**Kick-off: desktop pen plotter for A4**

Schools, card makers and small offices want letters, labels and drawings made with a real pen, from a computer file. Printers can't do that, and the plotters on offer are large. We will make a pen plotter for an ordinary desk.

**What it must do**
- Reach the whole of an A4 sheet, 297 x 210 mm.
- Hold the user's own pens, with barrels of 8 to 15 mm.
- Press with no more than 2 N, and lift the tip at least 5 mm clear of the paper.
- Let larger sheets hang out at the front and both sides.
- Keep drawing an unbroken line while a hand rests on the bed with 20 N.
- Travel at 100 mm/s between strokes.
- Draw an A4 frame no more than 1 mm out of square along its 210 mm side.
- Take 80 N from a hand leaning on whatever stands over the sheet, at the worst place, without lasting harm or shift.

**What it must fit**
- At most 500 mm wide and 520 mm deep with the moving parts in any position, flexible leads aside.
- At most 400 mm high, leads included, to go under a shelf.
- At most 4 kg.
- A 12 V, 2 A adapter with a 5.5 x 2.1 mm plug, and G-code over USB.
- Indoor use, with paper dust.

**Business**
- 2,000 a year.
- Works cost of 150 euros or less, assembled and tested.

We have the usual shop of a small machine builder: welding, turning, sheet cutting and bending, milling, sawing, presses and assembly benches. Outside firms supply castings, mouldings, extrusions, springs, circuit boards, powder coating, plating and anodising, and we buy from the normal motion and fastener catalogues.

**Design reasoning**

**What the brief turns into**

The pen needs 297 mm of travel one way and 210 mm the other. The worst load is the 80 N hand. Two other loads come from the machine itself: a stalled drive pulling on its belt, and the weight of the head on whatever carries it.

**Reaching the sheet with open sides**

1. *One arm over the sheet, carried from behind.* A bridge running on a rail at each side would be stiffer, but its rails would stand where larger sheets must hang out. I put a fixed beam across the back on two uprights. A carriage rolls along it (X), with an arm reaching forward, and the pen head rolls along the arm (Y).

2. *The arm covers the short side.* The machine is 457 mm deep, from the arm's tip to the rear cable ties. With the arm along the 297 mm side it would grow by 87 mm to 544 mm and break the 520 mm limit.

3. *The stops set the bed's width.* The carriage travels 300 mm and its stop bar is 110 mm long, so the uprights stand 410 mm apart. The bed is 410 x 320 mm.

**Keeping a leaning hand from tipping the arm**

4. *Beam 20 x 40 mm, laid flat.* At the tip plate's end, 362 mm ahead of the beam's axis, 80 N makes 29 N m. The wheels bear on the beam's front and rear slots, 40 mm apart, so each front wheel takes about 29/0.04/2 + 20 = 380 N along its axle. A 20 x 20 mm beam would halve that distance and raise the load to about 745 N. It would also have only one core hole at each end, and could turn about its screw.

5. *The beam lies on ledges.* With the carriage at its stop, the nearer upright takes 355/410 of the moment, 25 N m. Two M5 screws at 4 N m clamp with about 4 kN each. At a friction of 0.2 they resist 0.2 x 4,000 x (0.009 + 0.029) = 30 N m about the ledge's edge. The uprights hang on tabs of the bed, so bed, ledge and beam set the arm level without adjustment.

6. *Arm 20 x 20 mm, 380 mm long.* Its section has I of about 6,900 mm⁴. The hand's 80 N x 330 mm gives about 40 MPa. A head of about 7 N at the front stop bends it 7 x 244³/(3 x 69,000 x 6,900) = 0.07 mm. A heavier section gains nothing.

7. *Close holes limit its play.* Two M4 screws 48 mm apart pass through 4.1 mm holes. The play is 0.1/48 x 210 = 0.4 mm over the sheet with full-size screws. Normal 4.5 mm holes would allow 2.2 mm.

**Moving the pen quickly and cheaply**

8. *Toothed belts.* Twenty teeth of 2 mm give 40 mm a turn, so 100 mm/s is 2.5 turns a second. A screw of 8 mm lead would need 12.5, where a small stepper on 12 V has little torque left. A 0.35 N m motor pulls 0.35/0.00637 = 55 N.

9. *Belts inside the slots.* The throat is 6.2 mm wide. A 5 mm belt clears it by 0.6 mm a side; a 6 mm belt would have 0.1 mm.

10. *The X motor rides on the carriage.* It pulls itself along an open belt fixed at both ends of the beam. A motor on the frame would need a returning belt, an idler and its bracket. The cost aim decides this, and the carriage carries 260 g more. The Y motor sits behind the arm's root, so the head doesn't carry it.

11. *V-wheels.* Seven bought acetal wheels with sealed bearings suit the paper dust. Those on one side of each profile have eccentric spacers, which take out the play.

**Touching paper that isn't flat**

12. *A cam lifts the pen and lets go.* A screw lift would force the tip down to a set height. A cam with 5 mm throw lifts a pin in the pen slide by 10 mm: 8 mm of clearance, and 2 mm by which the cam drops away once the pen rests on the paper. Weight and a light spring then press the pen, with an estimated 1.7 N.

13. *The bed is 2.5 mm aluminium.* Between rails 370 mm apart, 20 N in the middle bends it about 20 x 370³/(48 x 70,000 x 417) = 0.7 mm, which the pen follows. At 1.5 mm thick it would sag 3.3 mm, more than the 2 mm of float. In steel it would weigh 1.7 kg more and break the 4 kg limit.

14. *The lift finds its own zero.* A pin in the cam meets a stop at each end of half a turn, so the lift needs no switch.

15. *Clamp.* Two 120° notches centre any barrel sideways, and a thumbscrew holds it.

**Leads that must bend**

16. The head's wrapped lead is 9 mm thick and hangs in a free loop 540 mm long. At the front stop its ties are about 368 mm apart, which leaves 172 mm for the turns. By estimate the height limit has room for this, and it is cheaper than a cable chain.

**Making 2,000 a year**

No piece justifies a stamping die or a mould.
- Rails, beam and arm: 6063-T6 extrusion, sawn, drilled or tapped where needed, black anodised.
- Bed: 5052-H32 sheet, laser cut, countersunk, engraved, deburred with its edges rounded to about 0.3 mm, anodised.
- Uprights: 4 mm 6061-T6, laser cut. Ledge and tab slots are milled in one set-up.
- Carriage, motor, tip, wheel and lift plates, pen slide and belt horns: 5 mm 6061-T6, laser cut with drilled, reamed or tapped holes, so one stock serves all.
- Belt anchors: sawn and milled aluminium bar.
- Pen clamp: half-hard 304 sheet, cut and bent, with a turned 303 bush.
- Cam: turned brass, nickel plated.
- Spring and circuit board: from suppliers.
- Bought: motors, wheels, eccentrics, pulleys, belts, ball guide, feet, caps, button and fasteners.

**Order of assembly**

1. Slide the nuts into the rails. Fit feet, bed, button, board and caps.
2. Hang the uprights on the bed's tabs and screw them to the rails.
3. Build the carriage with arm, wheels and both motors. Roll it onto the beam and fix the X belt.
4. Lower the beam onto the ledges and screw it fast. Set the carriage's eccentrics.
5. Build the head. Lay the Y belt round its pulley and lead both ends out through the head's window as the head rolls onto the arm. Set its eccentric. Fit the tip plate and idler.
6. Lay the Y belt round the idler, anchor its ends and tension it. Tie the leads.

**Check against the brief**

- A4 reach: met as drawn, 300 x 210.3 mm. Only 0.3 mm is spare in Y, so the sheet must be placed with care. Tensioning the belt draws the tip plate, which is the front stop, forward by up to 1 mm. This adds travel, provided that the plate starts no further back than drawn. A thicker barrel sits further out, which moves the line up to 4 mm in X between pens. Only 3 mm is spare there, so the sheet may have to be moved for another pen.
- Barrels of 8 to 15 mm: met. A 15 mm barrel clears the clamp's bush by 0.6 mm, and the thumbscrew reaches an 8 mm one with 2.8 mm to spare.
- Pen force: estimated 1.7 N, to be tested.
- Lift: met, 8 mm against 5, with the pen set at that height.
- Open front and sides: met, over the 238 mm ahead of the uprights. The rail ends ahead of the bed lie 2.5 mm below its top.
- Hand on the bed: 0.7 mm in the middle; the free front edge gives more and is to be tested.
- 80 N on the arm: met against tipping by estimate, the rest open. The rails reach 30 mm ahead of the bed and carry the front feet there. With the head forward, the machine's 35 N act about 207 mm behind the front edge of the feet's soles, and a hand on the tip 59 mm ahead of it. The machine should then start to tip at 35 x 207/59, or about 120 N; with rails only as long as the bed it would do so at roughly 70 N. The beam's joint holds 30 N m against 25 at a friction of 0.2, but only 23 at 0.15, so it needs dowels or a proven grip. The wheels' 380 N is over half the static rating of a 625 bearing, about 670 N at best, and so over its usual axial limit: larger bearings or a wider wheel track are needed. A hand on the head, which hangs beside the arm and twists it, is to be tested.
- 100 mm/s: to be tested.
- Squareness: 0.4 mm from the arm's joint with full-size screws, but 0.26/48 x 210 = 1.1 mm with M4 threads at their lower limit of 3.84 mm, which misses the 1 mm. Dowels must locate the arm, or a jig while it is screwed down; the wheels' give is to be tested.
- Size: met, 446 mm wide of 500 with a 15 mm pen at the left stop, and 457 mm deep of 520.
- Height: rigid parts 214 mm; the loop rises to an estimated 330 mm, to be tested.
- Mass: met, 3.6 kg by estimate against 4 kg.
- 12 V, 2 A and USB: not shown, as the board is drawn without its circuit and sockets. These must be designed, and then the current with all motors running tested.
- Paper dust: sealed wheel bearings; the open pen guide is to be tested.
- Works cost: not costed, so the 150 euros must be checked from a priced parts list before release. The X drive, the shared plate stock, the catalogue parts and the lack of tooling serve it.

Still open: X and Y have no position feedback, so lost steps go unnoticed. Either sensors are added, or the motors' reserve of pull is worked out. A known trade-off is one of cost. The bed's edges would be sharp from the laser where hands and sheets slide over them, so deburring and rounding them is worth its extra step.

design.py (build123d, millimetres) builds the pieces and their assembly, and ends with product, the parts list, where each made piece names the folder of its shop programs. Its other words: bodies: what moves as one, the first standing still; joins: how the copies of a body hold; joints: a tree, each at 0 in the pose drawn; after: joints that move first; holds_by: the pair that keeps a setting, or hand, or load; stops: copies that meet at the end of a range; couples: gears, screws, belts and cables; followers: pushed along until they touch; springs: their two ends; cables: drawn only; order: each copy with the way it comes from, and how far; show: about six seconds of the product at work; comes_out: pulls right out; prop: only held or worked on; in_place: wound, tied or threaded where it sits; carries: the load of its use; yearly: how many are made in a year; spec: the ratings, loads, sizes and flows of such a product. Part 1 of 2:

FILE: design.py
"""A4 pen plotter: a carriage rolls along the beam (X), a head along the carriage's arm (Y), and a cam lifts the pen."""
from math import asin, atan2, cos, degrees, hypot, radians, sin, sqrt, tan

from build123d import *


def grid(xs, ys):
    return [(x, y) for y in ys for x in xs]


def both(size, middle=0):
    return middle - size, middle + size


def shifted(points, dx=0, dy=0):
    return [(x + dx, y + dy) for x, y in points]


# 20 series V-slot profile; slot and nut as half width and depth under the face
CELL, CORE_D, CELL_R = 20, 4.2, 1
MOUTH, SLOT_DEPTH = 4.6, 6.1
SLOT = [(MOUTH, 0), (3.1, 1.5), (3.1, 1.8), (5.5, 1.8), (5.5, 3.4), (2.8, SLOT_DEPTH)]
SLOT_NUT = [(2.9, 0.8), (2.9, 1.8), (5, 1.8), (5, 3.4), (3.8, 4.6)]
BEAM_VOID = [(2.7, -8.2), (2.7, -6.2), (6.1, -2.8), (6.1, 2.8), (2.7, 6.2), (2.7, 8.2)]
CLEAR = {3: 3.4, 4: 4.5, 5: 5.5}  # ISO 273 clearance holes
PITCH = {3: 0.5, 4: 0.7, 5: 0.8}
SINK_D = 6.8  # for ISO 10642 M3
PLATE, PLATE_R, EDGE = 5, 2, 0.5

# Fasteners by thread: a washer's bore, the width, the height and a screw's key
CAP, PAN = {3: (5.5, 3, 2.5), 4: (7, 4, 3), 5: (8.5, 5, 4)}, {3: (5.6, 2.4, 0), 4: (8, 3.1, 0), 5: (9.5, 3.7, 0)}
DOME, TRUSS = {3: (5.7, 1.65, 2), 5: (9.5, 2.75, 3)}, {5: (12, 3.1, 0)}
NUT, WASHER = {3: (5.5, 2.4), 5: (8, 4.7), 16: (19, 3)}, {3: (3.2, 7, 0.5), 4: (4.3, 9, 0.8), 5: (5.3, 10, 1)}

# Base
BED_W, BED_D, BED_T = 410, 320, 2.5
FOOT_H, FOOT_TOP, FOOT_SOLE = 18, 20, 16
FOOT_WEB, FOOT_RECESS = 4.5, 9.5
CAP_T = 2.5
PEG_D, PEG_BORE, PEG_L, LUG_AT = 4.5, 2.5, 8, 7.8  # the end cap's soft, hollow peg fills four fifths of the core hole
RAIL_X, RAIL_Z = (BED_W - CELL) / 2, FOOT_H + CELL / 2
RAIL_OUT = 30  # the rails carry the front feet ahead of the bed, so that a hand on the arm's tip doesn't tip the machine
RAIL_L = BED_D + RAIL_OUT
RAIL_ENDS, BED_Z = grid(both(RAIL_X), [-RAIL_OUT]), FOOT_H + CELL
BED_TOP = BED_Z + BED_T
BED_SCREWS = grid(both(RAIL_X), both(150, BED_D / 2) + both(60, BED_D / 2))
FEET = grid(both(RAIL_X), both(RAIL_L / 2 - 12, (BED_D - RAIL_OUT) / 2))
RULE_ZERO, RULE_Y, TICK_PITCH, TICKS = 95, 2, 5, 60
TICK_L, TICK_W, TICK_DEPTH = 4, 0.6, 0.3
BUTTON_AT, BUTTON_D = (-144, 282), 16  # panel switch, M16 x 1
BUTTON_STROKE, BUTTON_DEPTH, BUTTON_TAGS = 2, 26, both(3)
NOTCH_W, NOTCH_L = 15, 16
SPACER_D, SHORT_SPACER, LONG_SPACER = 8, 22, 30

# Control board under the bed
BOARD_X, BOARD_HOLES = -88, grid(both(32.5), both(35))
BOARD_W, BOARD_L, BOARD_T, BOARD_DRILL = 75, 80, 1.6, 3.2
BOARD_Y, BOARD_TOP = BED_D - BOARD_L / 2, BED_Z - SHORT_SPACER
BOARD_SCREWS = shifted(BOARD_HOLES, BOARD_X, BOARD_Y)
MOTOR_SOCKETS, BUTTON_SOCKET, SOCKET_PITCH = grid([29], (14, -5, -24)), (-30, -22), 2.5

# Beam and uprights. The uprights hang on the bed's tabs and the beam lies on their ledges, which sets the arm level;
# their M5 screws are of class 8.8, tightened to 4 N m
BEAM_Y, BEAM_Z = 278, 110
UPRIGHT_W, UPRIGHT_T, UPRIGHT_R = 80, 4, 3
BEAM_SCREWS = grid(both(CELL / 2), [BEAM_Z - RAIL_Z])
RAIL_SCREWS, BEAM_THREAD, BEAM_HOLE = grid(both(25), [0]), 16, 5.3  # ISO 273 fine
LEDGE, LEDGE_W, LEDGE_R = 1.5, 41, 1.5
LEDGE_AT, BEAM_L = BEAM_Z - RAIL_Z - CELL / 2, BED_W + 2 * LEDGE
BED_TABS, BED_TAB_W, TAB_SLOT_L, TAB_SLOT_W = both(27), 10, 15, BED_T + 0.2
TAB_SLOTS = grid(BED_TABS, [BED_TOP - RAIL_Z - TAB_SLOT_W / 2])

# V-slot wheels, spacers and eccentrics; the eccentrics preload the wheels against the profile.
# The axles are of class 10.9, tightened to 5 N m by key or spanner, so that the clamped stack bears the bending
WHEEL_D, WHEEL_W, WHEEL_RIM = 24, 10.2, 6
WHEEL_SEAT, WHEEL_RIB, PRELOAD, STUD_L = 15.92, 14, 0.05, 50
BEARING_D, BEARING_W, RING_D = 16, 5, 8.5
SHIM, SHIM_D = 1, 8
WHEEL_SPACER, WHEEL_SPACER_D, AXLE_BORE = 6, 10, 5.1
STACK = BEARING_W + SHIM / 2  # from the wheel's middle to a bearing's face
WHEEL_OFF = STACK + SHIM + WHEEL_SPACER  # and to its plate
WHEEL_SINK = MOUTH - WHEEL_RIM / 2 + PRELOAD  # rim under the profile's face
WHEEL_RISE = WHEEL_D / 2 - WHEEL_SINK  # axle over that face
ECC, ECC_AF = 0.75, 10
ECC_SEAT, ECC_BOSS, ECC_BOSS_L = 7.2, 7.12, 2.5
KNURL_D, KNURL_T, KNURL_HUB, KNURL_H = 16, 3, 10, 8
FLUTES, FLUTE_R, FLUTE_DEPTH = 32, 2, 0.1

# NEMA 17 motors
MOTOR_W, MOTOR_PITCH, PILOT_D = 42, 31, 22
SHAFT_D, SHAFT_FLAT, AXIS_SHAFT, LIFT_SHAFT = 5, 2, 22, 20
AXIS_MOTOR_L, LIFT_MOTOR_L, FRONT_BELL, REAR_BELL = 38, 23, 7.5, 9.5
BOLT_SINK, PLUG_OUT, PLUG_H = 2.5, 26, 9
MOTOR_LENGTHS = AXIS_MOTOR_L, AXIS_MOTOR_L, LIFT_MOTOR_L
MOTOR_HOLES = grid(both(MOTOR_PITCH / 2), both(MOTOR_PITCH / 2))

# GT2 belts and pulleys; the belts have the V-slot width, which passes the slot's throat with 0.6 a side
BELT_W, BELT_T, BELT_PITCH, TEETH = 5, 1.4, 2, 20
BELT_BACK, TOOTH_W = 0.65, 1.2
BELT_CLAMP, PINCH = BED_W / 2 - 7.5, 0.2
PULLEY_D, PULLEY_FLANGE, PULLEY_SCREW = 12.2, 16, 7.4
IDLER_FLANGE, IDLER_W = 18, 8.6
FEED = TEETH * BELT_PITCH / 360  # mm a degree

# X carriage, about the middle of the beam
ARM_X, X_END = 116, 150  # where it stands, and how far it goes to each side
CARRIAGE_W, CARRIAGE_FRONT, CARRIAGE_BACK = 88, -42, 48
BAY_W, BAY_BACK = 50, -32  # room for the head
CARRIAGE_Z, WHEELBASE, Y_MOTOR = BEAM_Z + WHEEL_OFF, 70, 50
REAR_AXLES = grid(both(WHEELBASE / 2), [CELL + WHEEL_RISE])
FRONT_SEATS = grid(both(WHEELBASE / 2), [-CELL - WHEEL_RISE])
X_MOTOR, MOTOR_BAR, TONGUE_BACK = 60, 16, 82
MOTOR_PLATE_Z = -WHEEL_OFF - STACK - NUT[5][-1] - PLATE

# Arm and tip
ARM_L, ARM_BACK, ARM_Z = 380, 39, CARRIAGE_Z + PLATE + CELL / 2
ARM_SCREWS, ARM_BORE = grid([0], both(24)), 7.5
ARM_HOLE = 4.1  # the screws fit closely and set the arm square
IDLER_Y, TIP_W, TIP_L = -74, 20, 38  # the plate's end stops the head while the pen is still over the bed
TIP_SCREWS = grid([0], (18, 29))

# Head: along the arm, up and to the right from the arm's axis
HEAD_Y, HEAD_WHEELBASE = 146, 54
WHEEL_PLATE_W, WHEEL_PLATE_H = 68, 86
TOP_AXLES = grid(both(HEAD_WHEELBASE / 2), [CELL / 2 + WHEEL_RISE])
LOW_SEAT = [(0, -CELL / 2 - WHEEL_RISE)]
HEAD_SCREWS = grid(both(28), both(37))
LIFT_PLATE_W, LIFT_PLATE_LOW, LIFT_PLATE_TOP, LIFT_MOTOR = 66, -66, 74, 52.5
LIFT_FACE = WHEEL_OFF - LONG_SPACER - PLATE

# Each end of the Y belt comes round a horn, through the wheel plate's window, and lies under a toothed anchor.
# The tails are pulled tight by hand to the nearest tooth, and the tip plate takes up the last millimetre
HORN_AT, HORN_R, HORN_L, HORN_SCREW, TAIL_L = 8, PLATE, 25, 19, 24
WINDOW_L, BELT_WAY = 2 * HORN_AT + 0.4, BELT_W + 0.4
ANCHOR_AT, ANCHOR_W, ANCHOR_L, ANCHOR_T = 8, 12, 24, 5
ANCHOR_HOLES, ANCHOR_GAP, GROOVE_W = grid([0], both(7)), 0.55, 1.5
GROOVES = ANCHOR_W // BELT_PITCH + 1
HORN_SCREWS = grid(both(HORN_AT + HORN_SCREW), [0])
ANCHOR_SCREWS = [hole for x in both(HORN_AT + ANCHOR_AT) for hole in shifted(ANCHOR_HOLES, x)]

# Pen slide on an MGN9C guide; the cam drops further than the pen, which then floats on the paper
GUIDE_L, GUIDE_W, GUIDE_T, GUIDE_H = 95, 9, 6.5, 10
GUIDE_PITCH, GUIDE_WEB, RACE_Z, BLOCK_THREAD = 20, 3, 4.5, 3
GUIDE_AT, BLOCK_AT, BLOCK_HOLES = -12.5, 8, grid(both(7.5), both(5))
GUIDE_SCREWS = grid([0], (GUIDE_AT, *both(2 * GUIDE_PITCH, GUIDE_AT)))
BLOCK_SCREWS = shifted(BLOCK_HOLES, dy=BLOCK_AT)
SLIDE_W, SLIDE_LOW, SLIDE_TOP = 45, -55, 75
SLIDE_FACE = LIFT_FACE - GUIDE_H - PLATE
LIFT, OVERRUN, THROW = 8, 1, 5
CAM_D, CAM_T, CAM_SCREW, CAM_RELIEF = 22, 9, 3, 7
PIN_D, PIN_SEAT = 4, 3.97  # ISO 2338 dowel
LIFT_PIN = [(0, LIFT_MOTOR + THROW + (CAM_D + PIN_D) / 2)]
POST_AT, SPRING_LOW, SPRING_TOP = 18.5, -31, 61
SPRING_D, SPRING_WIRE, SPRING_FREE = 4, 0.4, 74  # pulls the slide down
STOP_AT, STOP_D, STOP_SLOT = 16, 4, 5.5
STOP_SCREW, UPPER_POST, LOWER_POST = [(STOP_AT, 0)], [(-POST_AT, SPRING_TOP)], [(-POST_AT, SPRING_LOW)]
SPRING_L, SPRING_AT = SPRING_TOP - SPRING_LOW - 3, LIFT_FACE - GUIDE_H / 2

# The cam's pin runs in a half-round gate of the lift plate, whose ends stop it at pen up and pen down.
# At each start the controller turns it 200 degrees toward pen up; the motor stalls on that stop, which is zero.
# It then works between 5 and 175 degrees, clear of both stops
HOME_D, HOME_SEAT, HOME_L, HOME_R, HOME_ANGLE = 3, 2.98, 12, 12.5, 20  # ISO 2338 dowel
HOME_PIN = [(-HOME_R * sin(radians(HOME_ANGLE)), HOME_R * cos(radians(HOME_ANGLE)) - THROW)]

# Pen clamp for barrels of 8 to 15
CLAMP_AT, CLAMP_T, CLAMP_R = -37, 2, 4  # half-hard sheet bends round two thicknesses
CLAMP_W, CLAMP_H, TAB_L, VEE = 20, 52, 13, 120
BAND_H, BAND_FRONT, BAND_REACH, BAND_END = 15, 16.5, 28.5, 6
CLAMP_HOLES = grid([0], both(11))
SLIDE_THREADS = [(3, [(POST_AT, SPRING_TOP)] + shifted(CLAMP_HOLES, dy=CLAMP_AT)), (STOP_D, [(-STOP_AT, 0)])]
BUSH_D, BUSH_SEAT, BUSH_L = 6.04, 6, 4
FLANGE_D, FLANGE_T, BUSH_LEAD = 7.5, 1, 0.2
PEN_D, PEN_L, PEN_OUT = 10, 152, 14.5
PEN_CAP_L, PEN_CROWN, PEN_RIM = 48, 12, 2
VEE_ROOT = PEN_OUT - PEN_D / 2 / sin(radians(VEE / 2))
VEE_HALF = (TAB_L - VEE_ROOT) * tan(radians(VEE / 2))
THUMB_D, THUMB_T, THUMB_L, THUMB_PITCH = 13, 5, 15, PITCH[4]  # M4

# Wrapped leads, their ties, and the clip that holds them under the bed
WRAP_D = 9  # the spiral wrap is drawn smooth
TIE_W, TIE_T = 2.5, 1
TIE_WEB, TIE_SLOT, TIE_AT = 5, 5, 8
CLIP_AT, CLIP_D, CLIP_W, CLIP_T = 10, 8.4, 9, 0.8
CLIP_SPACER = SHORT_SPACER - 2 * CLIP_T - NUT[3][-1]

UP, DOWN = (Align.CENTER, Align.CENTER, Align.MIN), (Align.CENTER, Align.CENTER, Align.MAX)


def mirrored(half, face=0):
    """The corners of a symmetric section, from its half widths and depths."""
    return [(-w, face - d) for w, d in half] + [(w, face - d) for w, d in reversed(half)]


def strip(width, low, high):
    return Pos(0, (low + high) / 2) * Rectangle(width, high - low, mode=Mode.PRIVATE)


def make_plate(outline, holes, thickness=PLATE, sunk=()):
    """A flat piece with through holes, given as diameter and places, and countersunk M3 holes."""
    with BuildPart() as plate:
        extrude(outline, thickness, dir=(0, 0, 1))
        for d, points in holes:
            with Locations(*points):
                Hole(d / 2)
        for x, y in sunk:
            with Locations((x, y, thickness)):
                CounterSinkHole(CLEAR[3] / 2, SINK_D / 2, counter_sink_angle=90)
    return plate.part


def profile(cells):
    with BuildSketch() as section:
        RectangleRounded(cells * CELL, CELL, CELL_R)
        with GridLocations(CELL, 0, cells, 1):
            Circle(CORE_D / 2, mode=Mode.SUBTRACT)
            with PolarLocations(0, 2):
                Polygon(*mirrored(SLOT, CELL / 2), align=None, mode=Mode.SUBTRACT)
        with PolarLocations(0, 2, 90):
            Polygon(*mirrored(SLOT, cells * CELL / 2), align=None, mode=Mode.SUBTRACT)
        if cells == 2:
            Polygon(*mirrored(BEAM_VOID), align=None, mode=Mode.SUBTRACT)
    return section.sketch


def make_rail():
    with BuildPart() as rail:
        extrude(profile(1), RAIL_L)
    return rail.part


def make_beam():
    with BuildPart() as beam:
        extrude(Plane.YZ * profile(2), BEAM_L / 2, both=True)
        with Locations(Plane.YZ.offset(BEAM_L / 2), -Plane.YZ.offset(-BEAM_L / 2)), GridLocations(CELL, 0, 2, 1):
            Hole(5 / 2, BEAM_THREAD)
    return beam.part


def make_arm():
    with BuildPart() as arm:
        extrude(Plane.XZ.offset(-ARM_BACK) * profile(1), ARM_L)
        with Locations((0, 0, CELL / 2)), Locations(*ARM_SCREWS):
            CounterBoreHole(ARM_HOLE / 2, ARM_BORE / 2, SLOT_DEPTH)
    return arm.part


def make_bed():
    """Its cut edges are deburred and rounded to about 0.3 before anodising."""
    with BuildSketch() as outline:
        add(strip(BED_W, 0, BED_D))
        with Locations(*shifted(grid([0], BED_TABS), dy=BEAM_Y)):
            Rectangle(BED_W + 2 * UPRIGHT_T, BED_TAB_W)
        with Locations((BOARD_X, BED_D)):
            Rectangle(NOTCH_W, 2 * NOTCH_L, mode=Mode.SUBTRACT)
        fillet(outline.vertices(), 1)
    with BuildPart() as bed:
        add(make_plate(outline.sketch, [(BUTTON_D + 0.2, [BUTTON_AT])], BED_T, BED_SCREWS + BOARD_SCREWS))
        with Locations(*[(RULE_ZERO - k * TICK_PITCH, RULE_Y + TICK_L / 2, BED_T) for k in range(TICKS)]):
            Box(TICK_W, TICK_L, TICK_DEPTH, align=DOWN, mode=Mode.SUBTRACT)
    return bed.part


def make_upright():
    """Its inner face lies on z = 0."""
    with BuildSketch() as outline:
        add(strip(UPRIGHT_W, -CELL / 2, LEDGE_AT + CELL))
        fillet(outline.vertices(), UPRIGHT_R)
        with Locations(*TAB_SLOTS):
            SlotOverall(TAB_SLOT_L, TAB_SLOT_W, mode=Mode.SUBTRACT)
    with BuildPart() as upright:
        add(make_plate(outline.sketch, [(BEAM_HOLE, BEAM_SCREWS), (CLEAR[5], RAIL_SCREWS)], UPRIGHT_T))
        with BuildSketch(), Locations((0, LEDGE_AT + CELL)):
            RectangleRounded(LEDGE_W, 2 * CELL, LEDGE_R)
        extrude(amount=LEDGE, mode=Mode.SUBTRACT)
    return upright.part


def make_carriage_plate():
    with BuildSketch() as outline:
        add([strip(CARRIAGE_W, CARRIAGE_FRONT, CARRIAGE_BACK), strip(MOTOR_W, 0, TONGUE_BACK)])
        add(strip(BAY_W, CARRIAGE_FRONT, BAY_BACK), mode=Mode.SUBTRACT)
        fillet(outline.vertices(), PLATE_R)
        with Locations(*grid(both(TIE_AT), [TONGUE_BACK - TIE_WEB - TIE_SLOT / 2])):
            RectangleRounded(TIE_SLOT, TIE_SLOT, 1, mode=Mode.SUBTRACT)
    return make_plate(outline.sketch, [(AXLE_BORE, REAR_AXLES), (ECC_SEAT, FRONT_SEATS), (4, ARM_SCREWS),
                                       (CLEAR[3], shifted(MOTOR_HOLES, dy=Y_MOTOR)), (PULLEY_FLANGE + 2, [(0, Y_MOTOR)])])


def make_motor_plate():
    """Hangs under the rear wheels' nuts by two nuts of its own: it comes off with its motor, which bares the screws of both
    axis motors and leaves the wheels as they are set. The ends of its bar meet the uprights."""
    with BuildSketch() as outline:
        add(strip(BED_W - 2 * X_END, *both(MOTOR_BAR / 2, CELL + WHEEL_RISE)))
        add(strip(MOTOR_W, CELL + WHEEL_RISE, X_MOTOR + MOTOR_W / 2))
        fillet(outline.vertices(), PLATE_R)
    return make_plate(outline.sketch, [(CLEAR[5], REAR_AXLES), (CLEAR[3], shifted(MOTOR_HOLES, dy=X_MOTOR)), (PILOT_D + 0.5, [(0, X_MOTOR)])])


def make_tip_plate():
    with BuildSketch() as outline:
        add(strip(TIP_W, 0, TIP_L))
        fillet(outline.vertices().group_by(Axis.Y)[-1], PLATE_R)
        Circle(TIP_W / 2)
    return make_plate(outline.sketch, [(CLEAR[5], [(0, 0)]), (CLEAR[4], TIP_SCREWS)])


def make_wheel_plate():
    with BuildSketch() as outline:
        RectangleRounded(WHEEL_PLATE_W, WHEEL_PLATE_H, PLATE_R)
        Rectangle(WINDOW_L, BELT_WAY, mode=Mode.SUBTRACT)
        with Locations((0, WHEEL_PLATE_H / 2 - TIE_WEB - TIE_SLOT / 2)):
            RectangleRounded(TIE_SLOT, TIE_SLOT, 1, mode=Mode.SUBTRACT)
    return make_plate(outline.sketch, [(AXLE_BORE, TOP_AXLES), (ECC_SEAT, LOW_SEAT), (CLEAR[3], HEAD_SCREWS), (3, ANCHOR_SCREWS)], sunk=HORN_SCREWS)


def make_lift_plate():
    with BuildSketch() as gate:
        Circle(HOME_R + HOME_D / 2 + EDGE)
        split(bisect_by=Plane.YZ.offset(-HOME_D / 2))
    with BuildSketch() as outline:
        add(strip(LIFT_PLATE_W, LIFT_PLATE_LOW, LIFT_PLATE_TOP))
        fillet(outline.vertices(), PLATE_R)
        with Locations((STOP_AT, OVERRUN / 2 - THROW)):
            SlotOverall(2 * THROW + OVERRUN + STOP_D, STOP_SLOT, rotation=90, mode=Mode.SUBTRACT)  # bounds the slide
        with Locations((0, LIFT_MOTOR)):
            add(gate.sketch, rotation=-HOME_ANGLE, mode=Mode.SUBTRACT)
    return make_plate(outline.sketch, [(CLEAR[3], HEAD_SCREWS + shifted(MOTOR_HOLES, dy=LIFT_MOTOR)),
                                       (PILOT_D + 0.5, [(0, LIFT_MOTOR)]), (3, GUIDE_SCREWS + LOWER_POST)])


def make_pen_slide():
    """Drawn from the pen's side."""
    with BuildSketch() as outline:
        add(strip(SLIDE_W, SLIDE_LOW, SLIDE_TOP))
        fillet(outline.vertices(), PLATE_R)
        with Locations((0, LIFT_MOTOR + THROW - OVERRUN / 2)):
            SlotCenterToCenter(2 * THROW + OVERRUN, SHAFT_D + 1.5, rotation=90, mode=Mode.SUBTRACT)  # clears the shaft
    return make_plate(outline.sketch, [*SLIDE_THREADS, (PIN_SEAT, LIFT_PIN), (CLEAR[3], BLOCK_SCREWS)])


def make_pen_clamp():
    """Its back lies on z = 0; two notched tabs take the pen, and a band reaches round it for the thumbscrew."""
    mid, radius = CLAMP_T / 2, CLAMP_R + CLAMP_T / 2
    with BuildPart() as clamp:
        with BuildSketch(Plane.YZ):
            with BuildLine():
                low, top = both(CLAMP_H / 2 - mid)
                FilletPolyline((low, TAB_L), (low, mid), (top, mid), (top, TAB_L), radius=radius)
            trace(line_width=CLAMP_T)
        extrude(amount=CLAMP_W / 2, both=True)
        with BuildSketch(Plane.XZ):
            Polygon((0, VEE_ROOT), (VEE_HALF, TAB_L), (-VEE_HALF, TAB_L), align=None)
        extrude(amount=CLAMP_H, both=True, mode=Mode.SUBTRACT)
        with BuildSketch(Plane.XZ):
            with BuildLine():
                FilletPolyline((0, mid), (BAND_FRONT - mid, mid), (BAND_FRONT - mid, BAND_REACH - mid), (-BAND_END, BAND_REACH - mid), radius=radius)
            trace(line_width=CLAMP_T)
        extrude(amount=BAND_H / 2, both=True)
        with Locations(*CLAMP_HOLES):
            Hole(CLEAR[3] / 2)
        with Locations((0, 0, BAND_REACH)):
            Hole(BUSH_SEAT / 2, CLAMP_T)
    return clamp.part

def make_clamp_bush():
    """Its knurled shank is pressed into the band from inside, so that the flange takes the thumbscrew's thrust."""
    with BuildPart() as bush:
        Cylinder(FLANGE_D / 2, FLANGE_T, align=UP)
        Cylinder(BUSH_D / 2, BUSH_L, align=UP)
        chamfer(bush.edges().sort_by(Axis.Z)[-1], BUSH_LEAD)
        Hole(4 / 2)
    return bush.part


def make_ring(bore, outside, length):
    with BuildPart() as ring:
        Cylinder(outside / 2, length, align=UP)
        Hole(bore / 2)
    return ring.part

def make_cam():
    """A round disc, bored off centre; its set screw bears on the shaft's flat."""
    with BuildPart() as cam:
        Cylinder(CAM_D / 2, CAM_T, align=UP)
        with Locations((0, -THROW)):
            Hole(SHAFT_D / 2)
        with Locations(*HOME_PIN):
            Hole(HOME_SEAT / 2)
        with Locations(Pos(0, CAM_D / 2, CAM_SCREW) * Rot(-90, 0, 0)):
            CounterBoreHole(3 / 2, CLEAR[3] / 2, CAM_RELIEF, CAM_D / 2 + THROW)
    return cam.part


def make_belt_horn():
    """Its round nose stands in the window and reaches into the arm's slot; its leg is screwed to the wheel plate's inner face."""
    with BuildPart() as horn:
        with BuildSketch():
            Circle(HORN_R)
            split(bisect_by=-Plane.YZ)
            Rectangle(HORN_L, HORN_R, align=(Align.MIN, Align.MAX))
        extrude(amount=PLATE)
        with Locations(Pos(HORN_SCREW, 0, PLATE / 2) * Rot(-90, 0, 0)):
            Hole(3 / 2)
    return horn.part


def make_belt_anchor():
    """Seats on the wheel plate; the six teeth in its channel mesh with the belt and squeeze its back by 0.1."""
    with BuildPart() as groove:
        with BuildSketch():
            SlotCenterToCenter(BELT_WAY, GROOVE_W, rotation=90)
        extrude(amount=BELT_T)
        fillet(groove.edges().group_by(Axis.Z)[-1], 0.7)
    with BuildPart() as anchor:
        Box(ANCHOR_W, ANCHOR_L, ANCHOR_T, align=UP)
        Box(ANCHOR_W, BELT_WAY, ANCHOR_GAP, align=UP, mode=Mode.SUBTRACT)
        with GridLocations(BELT_PITCH, 0, GROOVES, 1):
            add(groove.part, mode=Mode.SUBTRACT)
        with Locations(*ANCHOR_HOLES):
            Hole(CLEAR[3] / 2)
    return anchor.part


def make_board():
    with BuildSketch() as outline:
        Rectangle(BOARD_W, BOARD_L)
    return make_plate(outline.sketch, [(BOARD_DRILL, BOARD_HOLES)], BOARD_T)


def make_pen_spring():
    return make_ring(SPRING_D - 2 * SPRING_WIRE, SPRING_D, SPRING_L)  # open coils, with a hook over each post


# Bought parts
def make_wheel():
    """It is sold with its two bearings and their shim in place."""
    with BuildPart() as wheel:
        Cylinder(WHEEL_D / 2, WHEEL_W)
        chamfer(wheel.edges().filter_by(GeomType.CIRCLE), (WHEEL_W - WHEEL_RIM) / 2)
        with Locations(Plane.XY.offset(WHEEL_W / 2), -Plane.XY.offset(-WHEEL_W / 2)):
            CounterBoreHole(WHEEL_RIB / 2, WHEEL_SEAT / 2, (WHEEL_W - SHIM) / 2)
            CounterSinkHole(WHEEL_RIB / 2, WHEEL_SEAT / 2 + 0.3, counter_sink_angle=60)
    return wheel.part


def make_eccentric():
    with BuildPart() as eccentric:
        with BuildSketch():
            RegularPolygon(ECC_AF / 2, 6, major_radius=False)
        extrude(amount=WHEEL_SPACER)
        Cylinder(ECC_BOSS / 2, WHEEL_SPACER + ECC_BOSS_L, align=UP)
        with Locations((-ECC, 0)):
            Hole(AXLE_BORE / 2)
    return eccentric.part


def knurled_head(d, thickness):
    with BuildPart() as head:
        Cylinder(d / 2, thickness, align=UP)
        chamfer(head.edges().filter_by(GeomType.CIRCLE), EDGE)
        with PolarLocations(d / 2 + FLUTE_R - FLUTE_DEPTH, FLUTES):
            Hole(FLUTE_R)
    return head.part


def make_knurled_nut():
    with BuildPart() as nut:
        Cylinder(KNURL_HUB / 2, KNURL_H, align=UP)
        add(Pos(0, 0, KNURL_H - KNURL_T) * knurled_head(KNURL_D, KNURL_T))
        Hole(5 / 2)
    return nut.part


def make_thumbscrew():
    with BuildPart() as screw:
        add(knurled_head(THUMB_D, THUMB_T))
        Cylinder(4 / 2, THUMB_L, align=DOWN)
        chamfer(screw.edges().sort_by(Axis.Z)[0], EDGE)
    return screw.part


def make_foot():
    with BuildPart() as foot:
        Cone(FOOT_SOLE / 2, FOOT_TOP / 2, FOOT_H, align=UP)
        fillet(foot.edges().sort_by(Axis.Z)[0], 1)
        Cone(FOOT_RECESS / 2 + 0.25, FOOT_RECESS / 2, FOOT_H - FOOT_WEB, align=UP, mode=Mode.SUBTRACT)
        Hole(CLEAR[4] / 2)
    return foot.part


def make_end_cap():
    with BuildPart() as cap:
        with BuildSketch():
            RectangleRounded(CELL, CELL, CELL_R)
        extrude(amount=CAP_T, taper=2)
        Cylinder(PEG_D / 2, PEG_L, align=DOWN)
        chamfer(cap.edges().sort_by(Axis.Z)[0], EDGE)
        Cylinder(PEG_BORE / 2, PEG_L, align=DOWN, mode=Mode.SUBTRACT)
        with PolarLocations(LUG_AT, 4):
            Box(1.5, 6, 2.5, align=DOWN)  # lugs in the slots
    return cap.part


def make_motor(length):
    """NEMA 17: face on z = 0, body below, socket toward +y."""
    with BuildPart() as motor:
        bells = [(0, FRONT_BELL, MOTOR_W, 4.5), (REAR_BELL - length, REAR_BELL, MOTOR_W, 4.5)]
        stator = [(-FRONT_BELL - EDGE, length - FRONT_BELL - REAR_BELL - EDGE, MOTOR_W, 6), (0, length, MOTOR_W - 2 * EDGE, 6)]
        for top, height, across, corner in bells + stator:
            with BuildSketch(Plane.XY.offset(top)) as section:
                Rectangle(across, across)
                chamfer(section.vertices(), corner)
            extrude(amount=-height)
        Cylinder(PILOT_D / 2, 2, align=UP)
        with Locations((0, PLUG_OUT / 2, -length)):
            Box(16, PLUG_OUT, PLUG_H, align=UP)
        with Locations(-Plane.XY.offset(-length)):
            CounterBoreHole(SHAFT_D / 2 + 0.05, 4.5, BOLT_SINK)
            with Locations(*MOTOR_HOLES):
                CounterBoreHole(3 / 2, 3, BOLT_SINK)
    return motor.part


def make_shaft(motor_length, length):
    with BuildPart() as shaft:
        with Locations((0, 0, length)):
            Cylinder(SHAFT_D / 2, length + motor_length - 2, align=DOWN)
            with Locations((0, SHAFT_FLAT + 1)):
                Box(SHAFT_D, 2, length - 4, align=DOWN, mode=Mode.SUBTRACT)
    return shaft.part


def make_pulley():
    """The belt runs on z = 0; the hub is above."""
    with BuildPart() as pulley:
        Cylinder(PULLEY_D / 2, 7.2)
        with PolarLocations(PULLEY_D / 2 - 0.15, TEETH):
            Hole(0.6)
        for z, height in (-4.9, 1.3), (3.6, 7.5):
            with Locations((0, 0, z)):
                Cylinder(PULLEY_FLANGE / 2, height, align=UP)
        Hole(SHAFT_D / 2)
        with Locations(Pos(0, PULLEY_FLANGE / 2, PULLEY_SCREW) * Rot(-90, 0, 0)):
            Hole(3 / 2, PULLEY_FLANGE / 2)
    return pulley.part


def make_idler():
    with BuildPart() as idler:  # drawn without its teeth
        Cylinder(PULLEY_D / 2, IDLER_W - 1)
        with Locations(*[(0, 0, z) for z in both(IDLER_W / 2 - 0.65)]):
            Cylinder(IDLER_FLANGE / 2, 0.9)
        Hole(RING_D / 2 + 0.05)
    return idler.part


def make_x_belt():
    """About the beam's rear face: it runs under the wheels, dips under a slot nut at each end and leaves a tail."""
    run, floor, end = -WHEEL_SINK - BELT_T / 2, BELT_T / 2 - SLOT_DEPTH, BED_W / 2 - 1
    half = [(X_END + WHEELBASE / 2 + 1, run), (BELT_CLAMP - 5.5, floor), (end, floor), (end, 4)]
    with BuildPart() as belt:  # belts are drawn without teeth
        with BuildSketch():
            with BuildLine():
                FilletPolyline((5 - end, 24), *[(-x, y) for x, y in reversed(half)], *half, (end - 0.5, 16), radius=1)
            trace(line_width=BELT_T)
        extrude(amount=BELT_W / 2, both=True)
    return belt.part


def make_x_bight():
    """The stretch of the X belt between the rear wheels, where it leaves the slot and wraps the pulley."""
    wheel, pulley = (-WHEELBASE / 2, WHEEL_RISE), (0, X_MOTOR - CELL)
    big, small, rise = (WHEEL_D + BELT_T) / 2, (PULLEY_D + BELT_T) / 2, pulley[1] - wheel[1]
    wrap = degrees(atan2(rise, WHEELBASE / 2) + asin((big + small) / hypot(rise, WHEELBASE / 2)))
    with BuildPart() as bight:  # it travels with the carriage and is drawn apart from the straight run
        with BuildSketch():
            with BuildLine():
                Line(CenterArc(wheel, big, -90, wrap) @ 1, CenterArc(pulley, small, 90, wrap) @ 1)
                mirror(about=Plane.YZ)
            trace(line_width=BELT_T)
            add(strip(BED_W, -SLOT_DEPTH, -WHEEL_SINK), mode=Mode.SUBTRACT)
        extrude(amount=BELT_W / 2, both=True)
    return bight.part


def make_y_belt():
    span = BEAM_Y + Y_MOTOR - IDLER_Y
    with BuildPart() as belt:
        with BuildSketch(), Locations((0, span / 2)):
            SlotCenterToCenter(span, PULLEY_D + 2 * BELT_T, rotation=90)
            SlotCenterToCenter(span, PULLEY_D, rotation=90, mode=Mode.SUBTRACT)
        extrude(amount=BELT_W / 2, both=True)
    return belt.part


def make_y_belt_ends():
    """One end, about its horn's centre: its back lies on the horn and the wheel plate, and its teeth face the anchor."""
    with BuildPart() as end:  # it travels with the head and is drawn apart from the loop
        with BuildSketch():
            Circle(HORN_R + BELT_T)
            Circle(HORN_R, mode=Mode.SUBTRACT)
            split(bisect_by=-Plane.YZ)
            with Locations((0, -HORN_R)):
                Rectangle(2 * HORN_L, BELT_T, align=(Align.CENTER, Align.MAX), mode=Mode.SUBTRACT)
                Circle(1, mode=Mode.SUBTRACT)  # no feather edge where it leaves the run
            with Locations((TAIL_L / 2, HORN_R)):
                Rectangle(TAIL_L, BELT_BACK, align=(Align.CENTER, Align.MIN))
                with Locations((0, BELT_T / 2)), GridLocations(BELT_PITCH, 0, TAIL_L // BELT_PITCH - 1, 1):
                    SlotOverall(BELT_T, TOOTH_W, rotation=90)
        extrude(amount=BELT_W)
    return end.part


def make_guide_rail():
    with BuildPart() as rail:
        Box(GUIDE_W, GUIDE_L, GUIDE_T, align=UP)
        with Locations((0, 0, RACE_Z)), GridLocations(GUIDE_W, 0, 2, 1):
            Box(1.6, GUIDE_L, 1.6, mode=Mode.SUBTRACT)
        with Locations((0, 0, GUIDE_T)), GridLocations(0, GUIDE_PITCH, 1, 5):
            CounterBoreHole(3.5 / 2, 6 / 2, GUIDE_T - GUIDE_WEB)
    return rail.part


def make_guide_block():
    with BuildPart() as block:
        with Locations((0, 0, GUIDE_H)):
            Box(20, 29, 8, align=DOWN)
            with Locations(*BLOCK_HOLES):
                Hole(3 / 2, BLOCK_THREAD)
        Box(GUIDE_W + 0.06, 29, GUIDE_T + 0.3, align=UP, mode=Mode.SUBTRACT)
        with Locations((0, 0, RACE_Z)), GridLocations(GUIDE_W, 0, 2, 1):
            Box(1.54, 29, 1.54)
    return block.part


def make_button():
    with BuildPart() as button:
        Cylinder(9, 1.8, align=UP)
        chamfer(button.edges().sort_by(Axis.Z)[-1], 1.2)
        Cylinder(BUTTON_D / 2, 13, align=DOWN)
        Cylinder(7, 20, align=DOWN)
        with Locations(*grid([0], BUTTON_TAGS)):
            Box(2.8, 0.5, BUTTON_DEPTH, align=DOWN)
        Hole(6, 4 + BUTTON_STROKE)
    return button.part


def make_plunger():
    with BuildPart() as plunger:
        with Locations((0, 0, -4)):
            Cylinder(5.9, 6, align=UP)
        with BuildSketch(Plane.XY.offset(2)):
            Circle(4.3)
            Circle(3.8, mode=Mode.SUBTRACT)
        extrude(amount=-0.3, mode=Mode.SUBTRACT)
    return plunger.part


def make_pen():
    with BuildPart() as pen:
        with BuildSketch(Plane.XZ):
            Polygon((0, 0), (0.4, 0), (1.2, 4), (PEN_D / 2, 17), (PEN_D / 2, PEN_L - PEN_CROWN), (0, PEN_L - PEN_CROWN), align=None)
        revolve(axis=Axis.Z)
    return pen.part


def make_pen_cap():
    with BuildPart() as cap:
        Cylinder(PEN_D / 2 + 0.7, PEN_CAP_L, align=UP)
        Cylinder(PEN_D / 2 + 1, PEN_RIM, align=UP)
        with Locations((0, 0, PEN_CAP_L)):
            Cylinder(PEN_D / 2 + 1, PEN_CROWN, align=DOWN)
        fillet(cap.edges().sort_by(Axis.Z)[-1], 2)
        Hole(PEN_D / 2, PEN_CAP_L - PEN_CROWN)
    return cap.part


def make_cable_clip():
    """A P-clip under a face at z = 0; it squeezes the wrapped leads, which run along y."""
    with BuildPart() as clip:
        with BuildSketch(Plane.XZ), Locations((CLIP_AT, 0)):
            Rectangle(CLIP_AT + CLIP_W / 2, 2 * CLIP_T, align=Align.MAX)
            with Locations((0, -CLIP_D / 2 - CLIP_T)):
                Circle(CLIP_D / 2 + CLIP_T)
                Circle(CLIP_D / 2, mode=Mode.SUBTRACT)
        extrude(amount=CLIP_W / 2, both=True)
        Hole(CLEAR[3] / 2)
    return clip.part


def make_tie():
    """A band round the wrapped leads, which run along z, and round the web of the plate that holds them."""
    with BuildSketch() as inside:
        Circle(WRAP_D / 2)
        add(strip(PLATE, -WRAP_D / 2 - TIE_WEB, 0))
        make_hull()
    with BuildPart() as tie:
        with BuildSketch():
            offset(inside.sketch, TIE_T)
            with Locations((0, WRAP_D / 2 + 2)):
                Rectangle(4, 3)
            add(inside.sketch, mode=Mode.SUBTRACT)
        extrude(amount=TIE_W / 2, both=True)
    return tie.part


def make_screw(heads, d, length):
    across, high, key = heads[d]
    with BuildPart() as screw:
        Cylinder(across / 2, high, align=UP)
        fillet(screw.edges().sort_by(Axis.Z)[-1], high * (0.1 if heads is CAP else 0.7))
        Cylinder(d / 2, length, align=DOWN)
        with BuildSketch(Plane.XY.offset(high)):
            if key:
                RegularPolygon(key / 2, 6, major_radius=False)
            else:
                Rectangle(d, d / 5)
                Rectangle(d / 5, d)
        extrude(amount=-high / 2, mode=Mode.SUBTRACT)
    return screw.part


def make_sunk_screw(length):
    with BuildPart() as screw:
        Cone(3 / 2, 6.72 / 2, 1.86, align=DOWN)
        Cylinder(3 / 2, length, align=DOWN)
        with BuildSketch():
            RegularPolygon(1, 6, major_radius=False)
        extrude(amount=-1.3, mode=Mode.SUBTRACT)
    return screw.part


def make_set_screw(d, length):
    with BuildPart() as screw:
        Cylinder(d / 2, length, align=DOWN)
        with BuildSketch():
            RegularPolygon(d / 4, 6, major_radius=False)
        extrude(amount=-d / 2, mode=Mode.SUBTRACT)
    return screw.part


def make_nut(d, collar=0):
    across, high = NUT[d]
    with BuildPart() as nut:
        with BuildSketch():
            RegularPolygon(across / 2, 6, major_radius=False)
        extrude(amount=high)
        Cylinder(across / 2 - 0.3, high + collar, align=UP)
        Hole(d / 2)
    return nut.part


def make_washer(d):
    return make_ring(*WASHER[d])


def make_shim():
    return make_ring(5, SHIM_D, SHIM)


def make_slot_nut(d):
    """Lies along y, under a profile's face at z = 0."""
    with BuildPart() as nut:
        with BuildSketch(Plane.XZ):
            Polygon(*mirrored(SLOT_NUT), align=None)
        extrude(amount=5, both=True)
        Hole(d / 2)
    return nut.part


def make_pin(d, length, align=UP):
    with BuildPart() as pin:
        Cylinder(d / 2, length, align=align)
    return pin.part


def at(frame, points=((0, 0),), z=0, turn=Location()):
    return [frame * Pos(x, y, z) * turn for x, y in points]


def on(frames, piece, z=0):
    return [frame * Pos(0, 0, z) * piece for frame in frames]


# Where the groups stand
FLOOR, OVER, ALONG_X, ALONG_Y = Location(), Rot(0, 180, 0), Plane.YZ.location, Rot(-90, 0, 0)
SIDES = [Pos(-BED_W / 2, BEAM_Y, RAIL_Z) * Rot(0, 0, 180) * ALONG_X, Pos(BED_W / 2, BEAM_Y, RAIL_Z) * ALONG_X]
BEAM_BACK = Pos(0, BEAM_Y + CELL, BEAM_Z)
BELT_CLAMPS = at(BEAM_BACK, grid(both(BELT_CLAMP), [0]), turn=ALONG_Y * Rot(0, 0, 90))
CARRIAGE = Pos(ARM_X, BEAM_Y, CARRIAGE_Z)
TIP = Pos(ARM_X, IDLER_Y, ARM_Z + CELL / 2)
IDLER = Pos(ARM_X, IDLER_Y, ARM_Z)
HEAD = Pos(ARM_X, HEAD_Y, ARM_Z) * ALONG_X
WINDOW_ENDS = [HEAD * Rot(0, 0, turn) * Pos(HORN_AT, 0, WHEEL_OFF) for turn in (180, 0)]
HORNS = [end * Rot(90, 0, 0) for end in WINDOW_ENDS]
CLAMP = HEAD * Pos(0, CLAMP_AT, SLIDE_FACE) * OVER
PEN = Pos(ARM_X + SLIDE_FACE - PEN_OUT, HEAD_Y, BED_TOP + LIFT)
BUTTON = Pos(*BUTTON_AT, BED_TOP)
SPRING = HEAD * Pos(-POST_AT, SPRING_LOW + 3 / 2, SPRING_AT) * ALONG_Y
SEATS = at(CARRIAGE, FRONT_SEATS, -WHEEL_OFF) + at(HEAD, LOW_SEAT)
WHEELS = at(CARRIAGE, REAR_AXLES, -WHEEL_OFF) + [seat * Pos(-ECC, 0) for seat in SEATS] + at(HEAD, TOP_AXLES)
MOTORS = [CARRIAGE * Pos(0, X_MOTOR, MOTOR_PLATE_Z), CARRIAGE * Pos(0, Y_MOTOR, PLATE + SHORT_SPACER) * OVER,
          HEAD * Pos(0, LIFT_MOTOR, LIFT_FACE + PLATE) * OVER * Rot(0, 0, 90)]
PULLEYS = [CARRIAGE * Pos(0, X_MOTOR, -WHEEL_OFF) * OVER, CARRIAGE * Pos(0, Y_MOTOR, PLATE + CELL / 2) * OVER]
CAM = HEAD * Pos(0, LIFT_MOTOR, LIFT_FACE - (GUIDE_H - CAM_T) / 2) * OVER
CLIP = Pos(*BOARD_SCREWS[-1], BED_Z)
CLIP_EYE = CLIP * Pos(CLIP_AT, 0, -CLIP_D / 2 - CLIP_T)
TIES = at(CARRIAGE, grid(both(TIE_AT), [TONGUE_BACK + WRAP_D / 2]), PLATE / 2, Rot(0, 90, 0)) \
    + at(HEAD, [(0, (WHEEL_PLATE_H + WRAP_D) / 2)], WHEEL_OFF + PLATE / 2, Rot(0, 90, 0))

if __name__ == "__main__":
    assembly = Compound(children=[
        *on(at(FLOOR, RAIL_ENDS, RAIL_Z, ALONG_Y), make_rail()),  # Rail
        *on(at(FLOOR, RAIL_ENDS, RAIL_Z, Rot(90, 0, 0)) + at(FLOOR, shifted(RAIL_ENDS, dy=RAIL_L), RAIL_Z, ALONG_Y), make_end_cap()),  # End cap
        *on(at(FLOOR, FEET), make_foot()),  # Foot
        Pos(0, 0, BED_Z) * make_bed(),  # Bed-1
        Pos(BOARD_X, BOARD_Y, BOARD_TOP - BOARD_T) * make_board(),  # Board-1
        BUTTON * make_button(),  # Power switch-1
        BUTTON * make_plunger(),  # Power button-1
        *on(SIDES, make_upright()),  # Upright
        Pos(0, BEAM_Y, BEAM_Z) * make_beam(),  # Beam-1
        BEAM_BACK * make_x_belt(),  # X belt-1
        BEAM_BACK * Pos(ARM_X, 0) * make_x_bight(),  # X belt bight-1
        CARRIAGE * make_carriage_plate(),  # Carriage plate-1
        CARRIAGE * Pos(0, 0, MOTOR_PLATE_Z) * make_motor_plate(),  # Motor plate-1
        *on(at(FLOOR, BOARD_SCREWS[:-1], BOARD_TOP) + at(MOTORS[1], MOTOR_HOLES), make_ring(CLEAR[3], SPACER_D, SHORT_SPACER)),  # Short spacer
        CLIP * Pos(0, 0, -SHORT_SPACER) * make_ring(CLEAR[3], SPACER_D, CLIP_SPACER),  # Clip spacer-1

        Pos(ARM_X, BEAM_Y, ARM_Z) * make_arm(),  # Arm-1
        TIP * make_tip_plate(),  # Tip plate-1
        IDLER * make_idler(),  # Idler-1
        IDLER * Pos(0, 0, -IDLER_W / 2) * make_ring(5, RING_D, IDLER_W),  # Idler inner ring-1
        IDLER * make_y_belt(),  # Y belt-1
        *on(WHEELS, make_wheel()),  # Wheel
        *on(WHEELS + [wheel * OVER for wheel in WHEELS], make_ring(5, RING_D, BEARING_W), SHIM / 2),  # Inner ring
        *on(WHEELS + [wheel * OVER for wheel in WHEELS], make_ring(RING_D + 0.04, BEARING_D, BEARING_W), SHIM / 2),  # Outer ring

        *on(WHEELS[:2] + WHEELS[5:], make_ring(AXLE_BORE, WHEEL_SPACER_D, WHEEL_SPACER), STACK + SHIM),  # Wheel spacer
        *on(SEATS, make_eccentric(), STACK + SHIM),  # Eccentric
        *on(WHEELS[:4], make_knurled_nut(), WHEEL_OFF + PLATE),  # Knurled nut
        *on(MOTORS[:2], make_motor(AXIS_MOTOR_L)),  # Axis motor
        *on(MOTORS[:2], make_shaft(AXIS_MOTOR_L, AXIS_SHAFT)),  # Axis motor shaft
        *on(PULLEYS, make_pulley()),  # Pulley
        HEAD * Pos(0, 0, WHEEL_OFF) * make_wheel_plate(),  # Wheel plate-1
        *on(HORNS, make_belt_horn(), -PLATE / 2),  # Belt horn
        *on(HORNS, make_y_belt_ends(), -BELT_W / 2),  # Y belt ends
        *on([end * Pos(ANCHOR_AT, 0) for end in WINDOW_ENDS], make_belt_anchor(), PLATE),  # Belt anchor
        *on(at(HEAD, HEAD_SCREWS, LIFT_FACE + PLATE), make_ring(CLEAR[3], SPACER_D, LONG_SPACER)),  # Long spacer
        HEAD * Pos(0, 0, LIFT_FACE) * make_lift_plate(),  # Lift plate-1
        MOTORS[2] * make_motor(LIFT_MOTOR_L),  # Lift motor-1
        MOTORS[2] * Rot(0, 0, -90) * make_shaft(LIFT_MOTOR_L, LIFT_SHAFT),  # Lift motor shaft-1
        CAM * Pos(0, THROW) * make_cam(),  # Cam-1
        *on(at(CAM * Pos(0, THROW), HOME_PIN, CAM_T - HOME_L), make_pin(HOME_D, HOME_L)),  # Home pin
        HEAD * Pos(0, GUIDE_AT, LIFT_FACE) * OVER * make_guide_rail(),  # Guide rail-1
        HEAD * Pos(0, BLOCK_AT, LIFT_FACE) * OVER * make_guide_block(),  # Guide block-1
        HEAD * Pos(0, 0, SLIDE_FACE + PLATE) * OVER * make_pen_slide(),  # Pen slide-1
        *on(at(HEAD, LIFT_PIN, SLIDE_FACE), make_pin(PIN_D, 10)),  # Lift pin
        SPRING * make_pen_spring(),  # Pen spring-1
        CLAMP * make_pen_clamp(),  # Pen clamp-1
        CLAMP * Pos(0, 0, BAND_REACH - CLAMP_T - FLANGE_T) * make_clamp_bush(),  # Clamp bush-1
        CLAMP * Pos(0, 0, PEN_OUT + PEN_D / 2 + THUMB_L) * make_thumbscrew(),  # Thumbscrew-1
        PEN * make_pen(),  # Pen-1
        PEN * Pos(0, 0, PEN_L - PEN_CAP_L) * make_pen_cap(),  # Pen cap-1
        CLIP * make_cable_clip(),  # Cable clip-1
        *on(TIES, make_tie()),  # Cable tie
        *on(at(FLOOR, BED_SCREWS, BED_Z), make_slot_nut(3)),  # Slot nut M3
        *on(at(FLOOR, FEET, FOOT_H, OVER) + BELT_CLAMPS + at(TIP, TIP_SCREWS), make_slot_nut(4)),  # Slot nut M4
        *on([p for side in SIDES for p in at(side, RAIL_SCREWS, turn=Rot(0, 0, 90))], make_slot_nut(5)),  # Slot nut M5
        *on(at(FLOOR, BED_SCREWS, BED_TOP), make_sunk_screw(8)),  # Sunk screw
        *on(at(FLOOR, BOARD_SCREWS, BED_TOP), make_sunk_screw(30)),  # Board screw
        *on(at(FLOOR, BOARD_SCREWS, BOARD_TOP - BOARD_T, OVER) + at(HEAD, LOWER_POST, LIFT_FACE, OVER), make_nut(3)),  # Nut M3
        *on([CLIP * OVER], make_nut(3), 2 * CLIP_T),  # Nut M3
        BUTTON * OVER * Pos(0, 0, BED_T) * make_nut(BUTTON_D),  # Panel nut-1
        *on(at(FLOOR, FEET, FOOT_H - FOOT_WEB, OVER), make_washer(4)),  # Foot washer
        *on(at(FLOOR, FEET, FOOT_H - FOOT_WEB - WASHER[4][-1], OVER) + at(TIP, TIP_SCREWS, PLATE), make_screw(PAN, 4, 10)),  # Screw M4
        *on([p for side in SIDES for p in at(side, RAIL_SCREWS, UPRIGHT_T)], make_washer(5)),  # Rail washer
        *on([p for side in SIDES for p in at(side, RAIL_SCREWS, UPRIGHT_T + WASHER[5][-1])], make_screw(PAN, 5, 10)),  # Rail screw
        *on([p for side in SIDES for p in at(side, BEAM_SCREWS, UPRIGHT_T)], make_screw(PAN, 5, 16)),  # Beam screw
        *on(BELT_CLAMPS, make_set_screw(4, 4), 4 + BELT_T - SLOT_DEPTH - PINCH),  # Belt screw
        *on(WHEELS, make_shim(), -SHIM / 2),  # Shim
        *on(WHEELS, make_shim(), STACK),  # Shim
        *on([IDLER], make_shim(), IDLER_W / 2),  # Shim
        *on(at(CARRIAGE, REAR_AXLES, PLATE + KNURL_H), make_pin(5, STUD_L, DOWN)),  # Rear axle
        *on([wheel * OVER for wheel in WHEELS[:2]], make_nut(5), STACK),  # Axle nut
        *on([wheel * OVER for wheel in WHEELS[2:4]], make_screw(CAP, 5, 30), STACK),  # Front axle
        *on(WHEELS[4:], make_screw(DOME, 5, 30), WHEEL_OFF + PLATE),  # Head axle
        *on([wheel * OVER for wheel in WHEELS[4:]], make_nut(5, 1.5), STACK),  # Lock nut M5
        *on([IDLER * OVER], make_nut(5, 1.5), IDLER_W / 2),  # Lock nut M5
        *on(at(CARRIAGE, REAR_AXLES, MOTOR_PLATE_Z, OVER), make_nut(5, 1.5)),  # Lock nut M5
        TIP * Pos(0, 0, PLATE) * make_screw(TRUSS, 5, 25),  # Idler axle-1
        TIP * OVER * make_nut(5),  # Idler nut-1
        *on(at(CARRIAGE, ARM_SCREWS, PLATE + CELL - SLOT_DEPTH), make_screw(CAP, 4, 20)),  # Arm screw
        *on(at(MOTORS[0], MOTOR_HOLES) + at(MOTORS[2], MOTOR_HOLES), make_screw(PAN, 3, 8), PLATE),  # Motor screw
        *on(at(MOTORS[1], MOTOR_HOLES, SHORT_SPACER + PLATE), make_screw(CAP, 3, 30)),  # Spacer screw
        *on([p for motor in MOTORS[:2] for p in at(motor, MOTOR_HOLES, BOLT_SINK - AXIS_MOTOR_L, OVER)], make_screw(PAN, 3, 30)),  # Long stator bolt
        *on(at(MOTORS[2], MOTOR_HOLES, BOLT_SINK - LIFT_MOTOR_L, OVER), make_screw(PAN, 3, 16)),  # Short stator bolt
        *on([p * Pos(0, SHAFT_FLAT, PULLEY_SCREW) * ALONG_Y for p in PULLEYS], make_set_screw(3, 6), 6),  # Set screw
        *on([CAM * Pos(0, SHAFT_FLAT, CAM_SCREW) * ALONG_Y], make_set_screw(3, 6), 6),  # Set screw
        *on(at(HEAD, HORN_SCREWS, WHEEL_OFF + PLATE), make_sunk_screw(10)),  # Horn screw
        *on(at(HEAD, ANCHOR_SCREWS, WHEEL_OFF + PLATE + ANCHOR_T), make_screw(DOME, 3, 10)),  # Anchor screw
        *on(at(HEAD, HEAD_SCREWS, LIFT_FACE, OVER), make_screw(CAP, 3, 45)),  # Head screw
        *on(at(HEAD, HEAD_SCREWS, WHEEL_OFF + PLATE) + at(HEAD, UPPER_POST, SLIDE_FACE, OVER), make_nut(3, 1.6)),  # Lock nut M3
        *on(at(HEAD, GUIDE_SCREWS, LIFT_FACE - GUIDE_WEB, OVER), make_screw(CAP, 3, 8)),  # Guide screw
        *on(at(HEAD, LOWER_POST, SPRING_AT - SPRING_D / 2, OVER), make_screw(PAN, 3, 12)),  # Lower spring screw
        *on(at(HEAD, UPPER_POST, SPRING_AT + SPRING_D / 2), make_screw(PAN, 3, 16)),  # Upper spring screw
        *on(at(HEAD, STOP_SCREW, SLIDE_FACE, OVER), make_screw(CAP, STOP_D, 20)),  # Stop screw
        *on(at(HEAD, BLOCK_SCREWS, SLIDE_FACE, OVER), make_washer(3)),  # Block washer
        *on(at(HEAD, BLOCK_SCREWS, SLIDE_FACE - WASHER[3][-1], OVER), make_screw(DOME, 3, 8)),  # Block screw
        *on(at(CLAMP, CLAMP_HOLES, CLAMP_T), make_screw(DOME, 3, 6)),  # Clamp screw
    ])

LEFT, RIGHT, FRONT, BACK, BELOW, ABOVE = (-1, 0, 0), (1, 0, 0), (0, -1, 0), (0, 1, 0), (0, 0, -1), (0, 0, 1)


def n(name, first=1, last=0):
    """The names of a run of copies."""
    return [f"{name}-{k}" for k in range(first, max(first, last) + 1)]


def put(way, *lots, travel=50):
    """One step for each lot of copies, all from one side."""
    return [{"put": lot, "from": way, "travel": travel} for lot in lots]


def group(name, steps, way, travel=50):
    return [{"group": name, "steps": steps}, *put(way, ["@" + name], travel=travel)]


def copies(steps):
    return [c for step in steps for c in (copies(step["steps"]) if "group" in step else step["put"]) if c[0] != "@"]


def point(frame, *offset):
    return list((frame * Pos(*offset or (0, 0, 0))).position)


def axis(frame):
    return list(frame.z_axis.direction)


def thread(d, pitch, start, end, male=False):
    return {"male": male, "d": d, "pitch": pitch, "from": start, "to": end}


def wheel_steps(k, plate_side, far_side):
    """The wheel's supplier builds this group."""
    first, second = (n("Inner ring", j) + n("Outer ring", j) for j in (k, k + len(WHEELS)))
    return group(f"wheel {k}", put(plate_side, n("Wheel", k), first) + put(far_side, n("Shim", k), second), far_side)


def drive_steps(k, way):
    motor = n("Axis motor", k) + n("Axis motor shaft", k) + n("Long stator bolt", 4 * k - 3, 4 * k)
    return put(way, motor, n("Pulley", k)) + put(BACK, n("Set screw", k))


base_steps = [
    *put(BACK, n("Rail", 1, 2), n("Slot nut M3", 1, 8), n("Slot nut M4", 1, 4), n("Slot nut M5", 1, 4), travel=RAIL_L + 10),
    *put(BELOW, n("Foot", 1, 4), n("Foot washer", 1, 4), n("Screw M4", 1, 4)),
    *put(ABOVE, n("Bed"), n("Sunk screw", 1, 8), n("Power switch") + n("Power button"), n("Board screw", 1, 4)),
    *put(BELOW, n("Panel nut"), n("Cable clip"), n("Nut M3", 6), n("Short spacer", 1, 3) + n("Clip spacer"), n("Board"), n("Nut M3", 1, 4)),
    *put(FRONT, n("End cap", 1, 2)), *put(BACK, n("End cap", 3, 4)),
    *put(LEFT, n("Upright", 1), n("Rail washer", 1, 2), n("Rail screw", 1, 2)),
    *put(RIGHT, n("Upright", 2), n("Rail washer", 3, 4), n("Rail screw", 3, 4))]
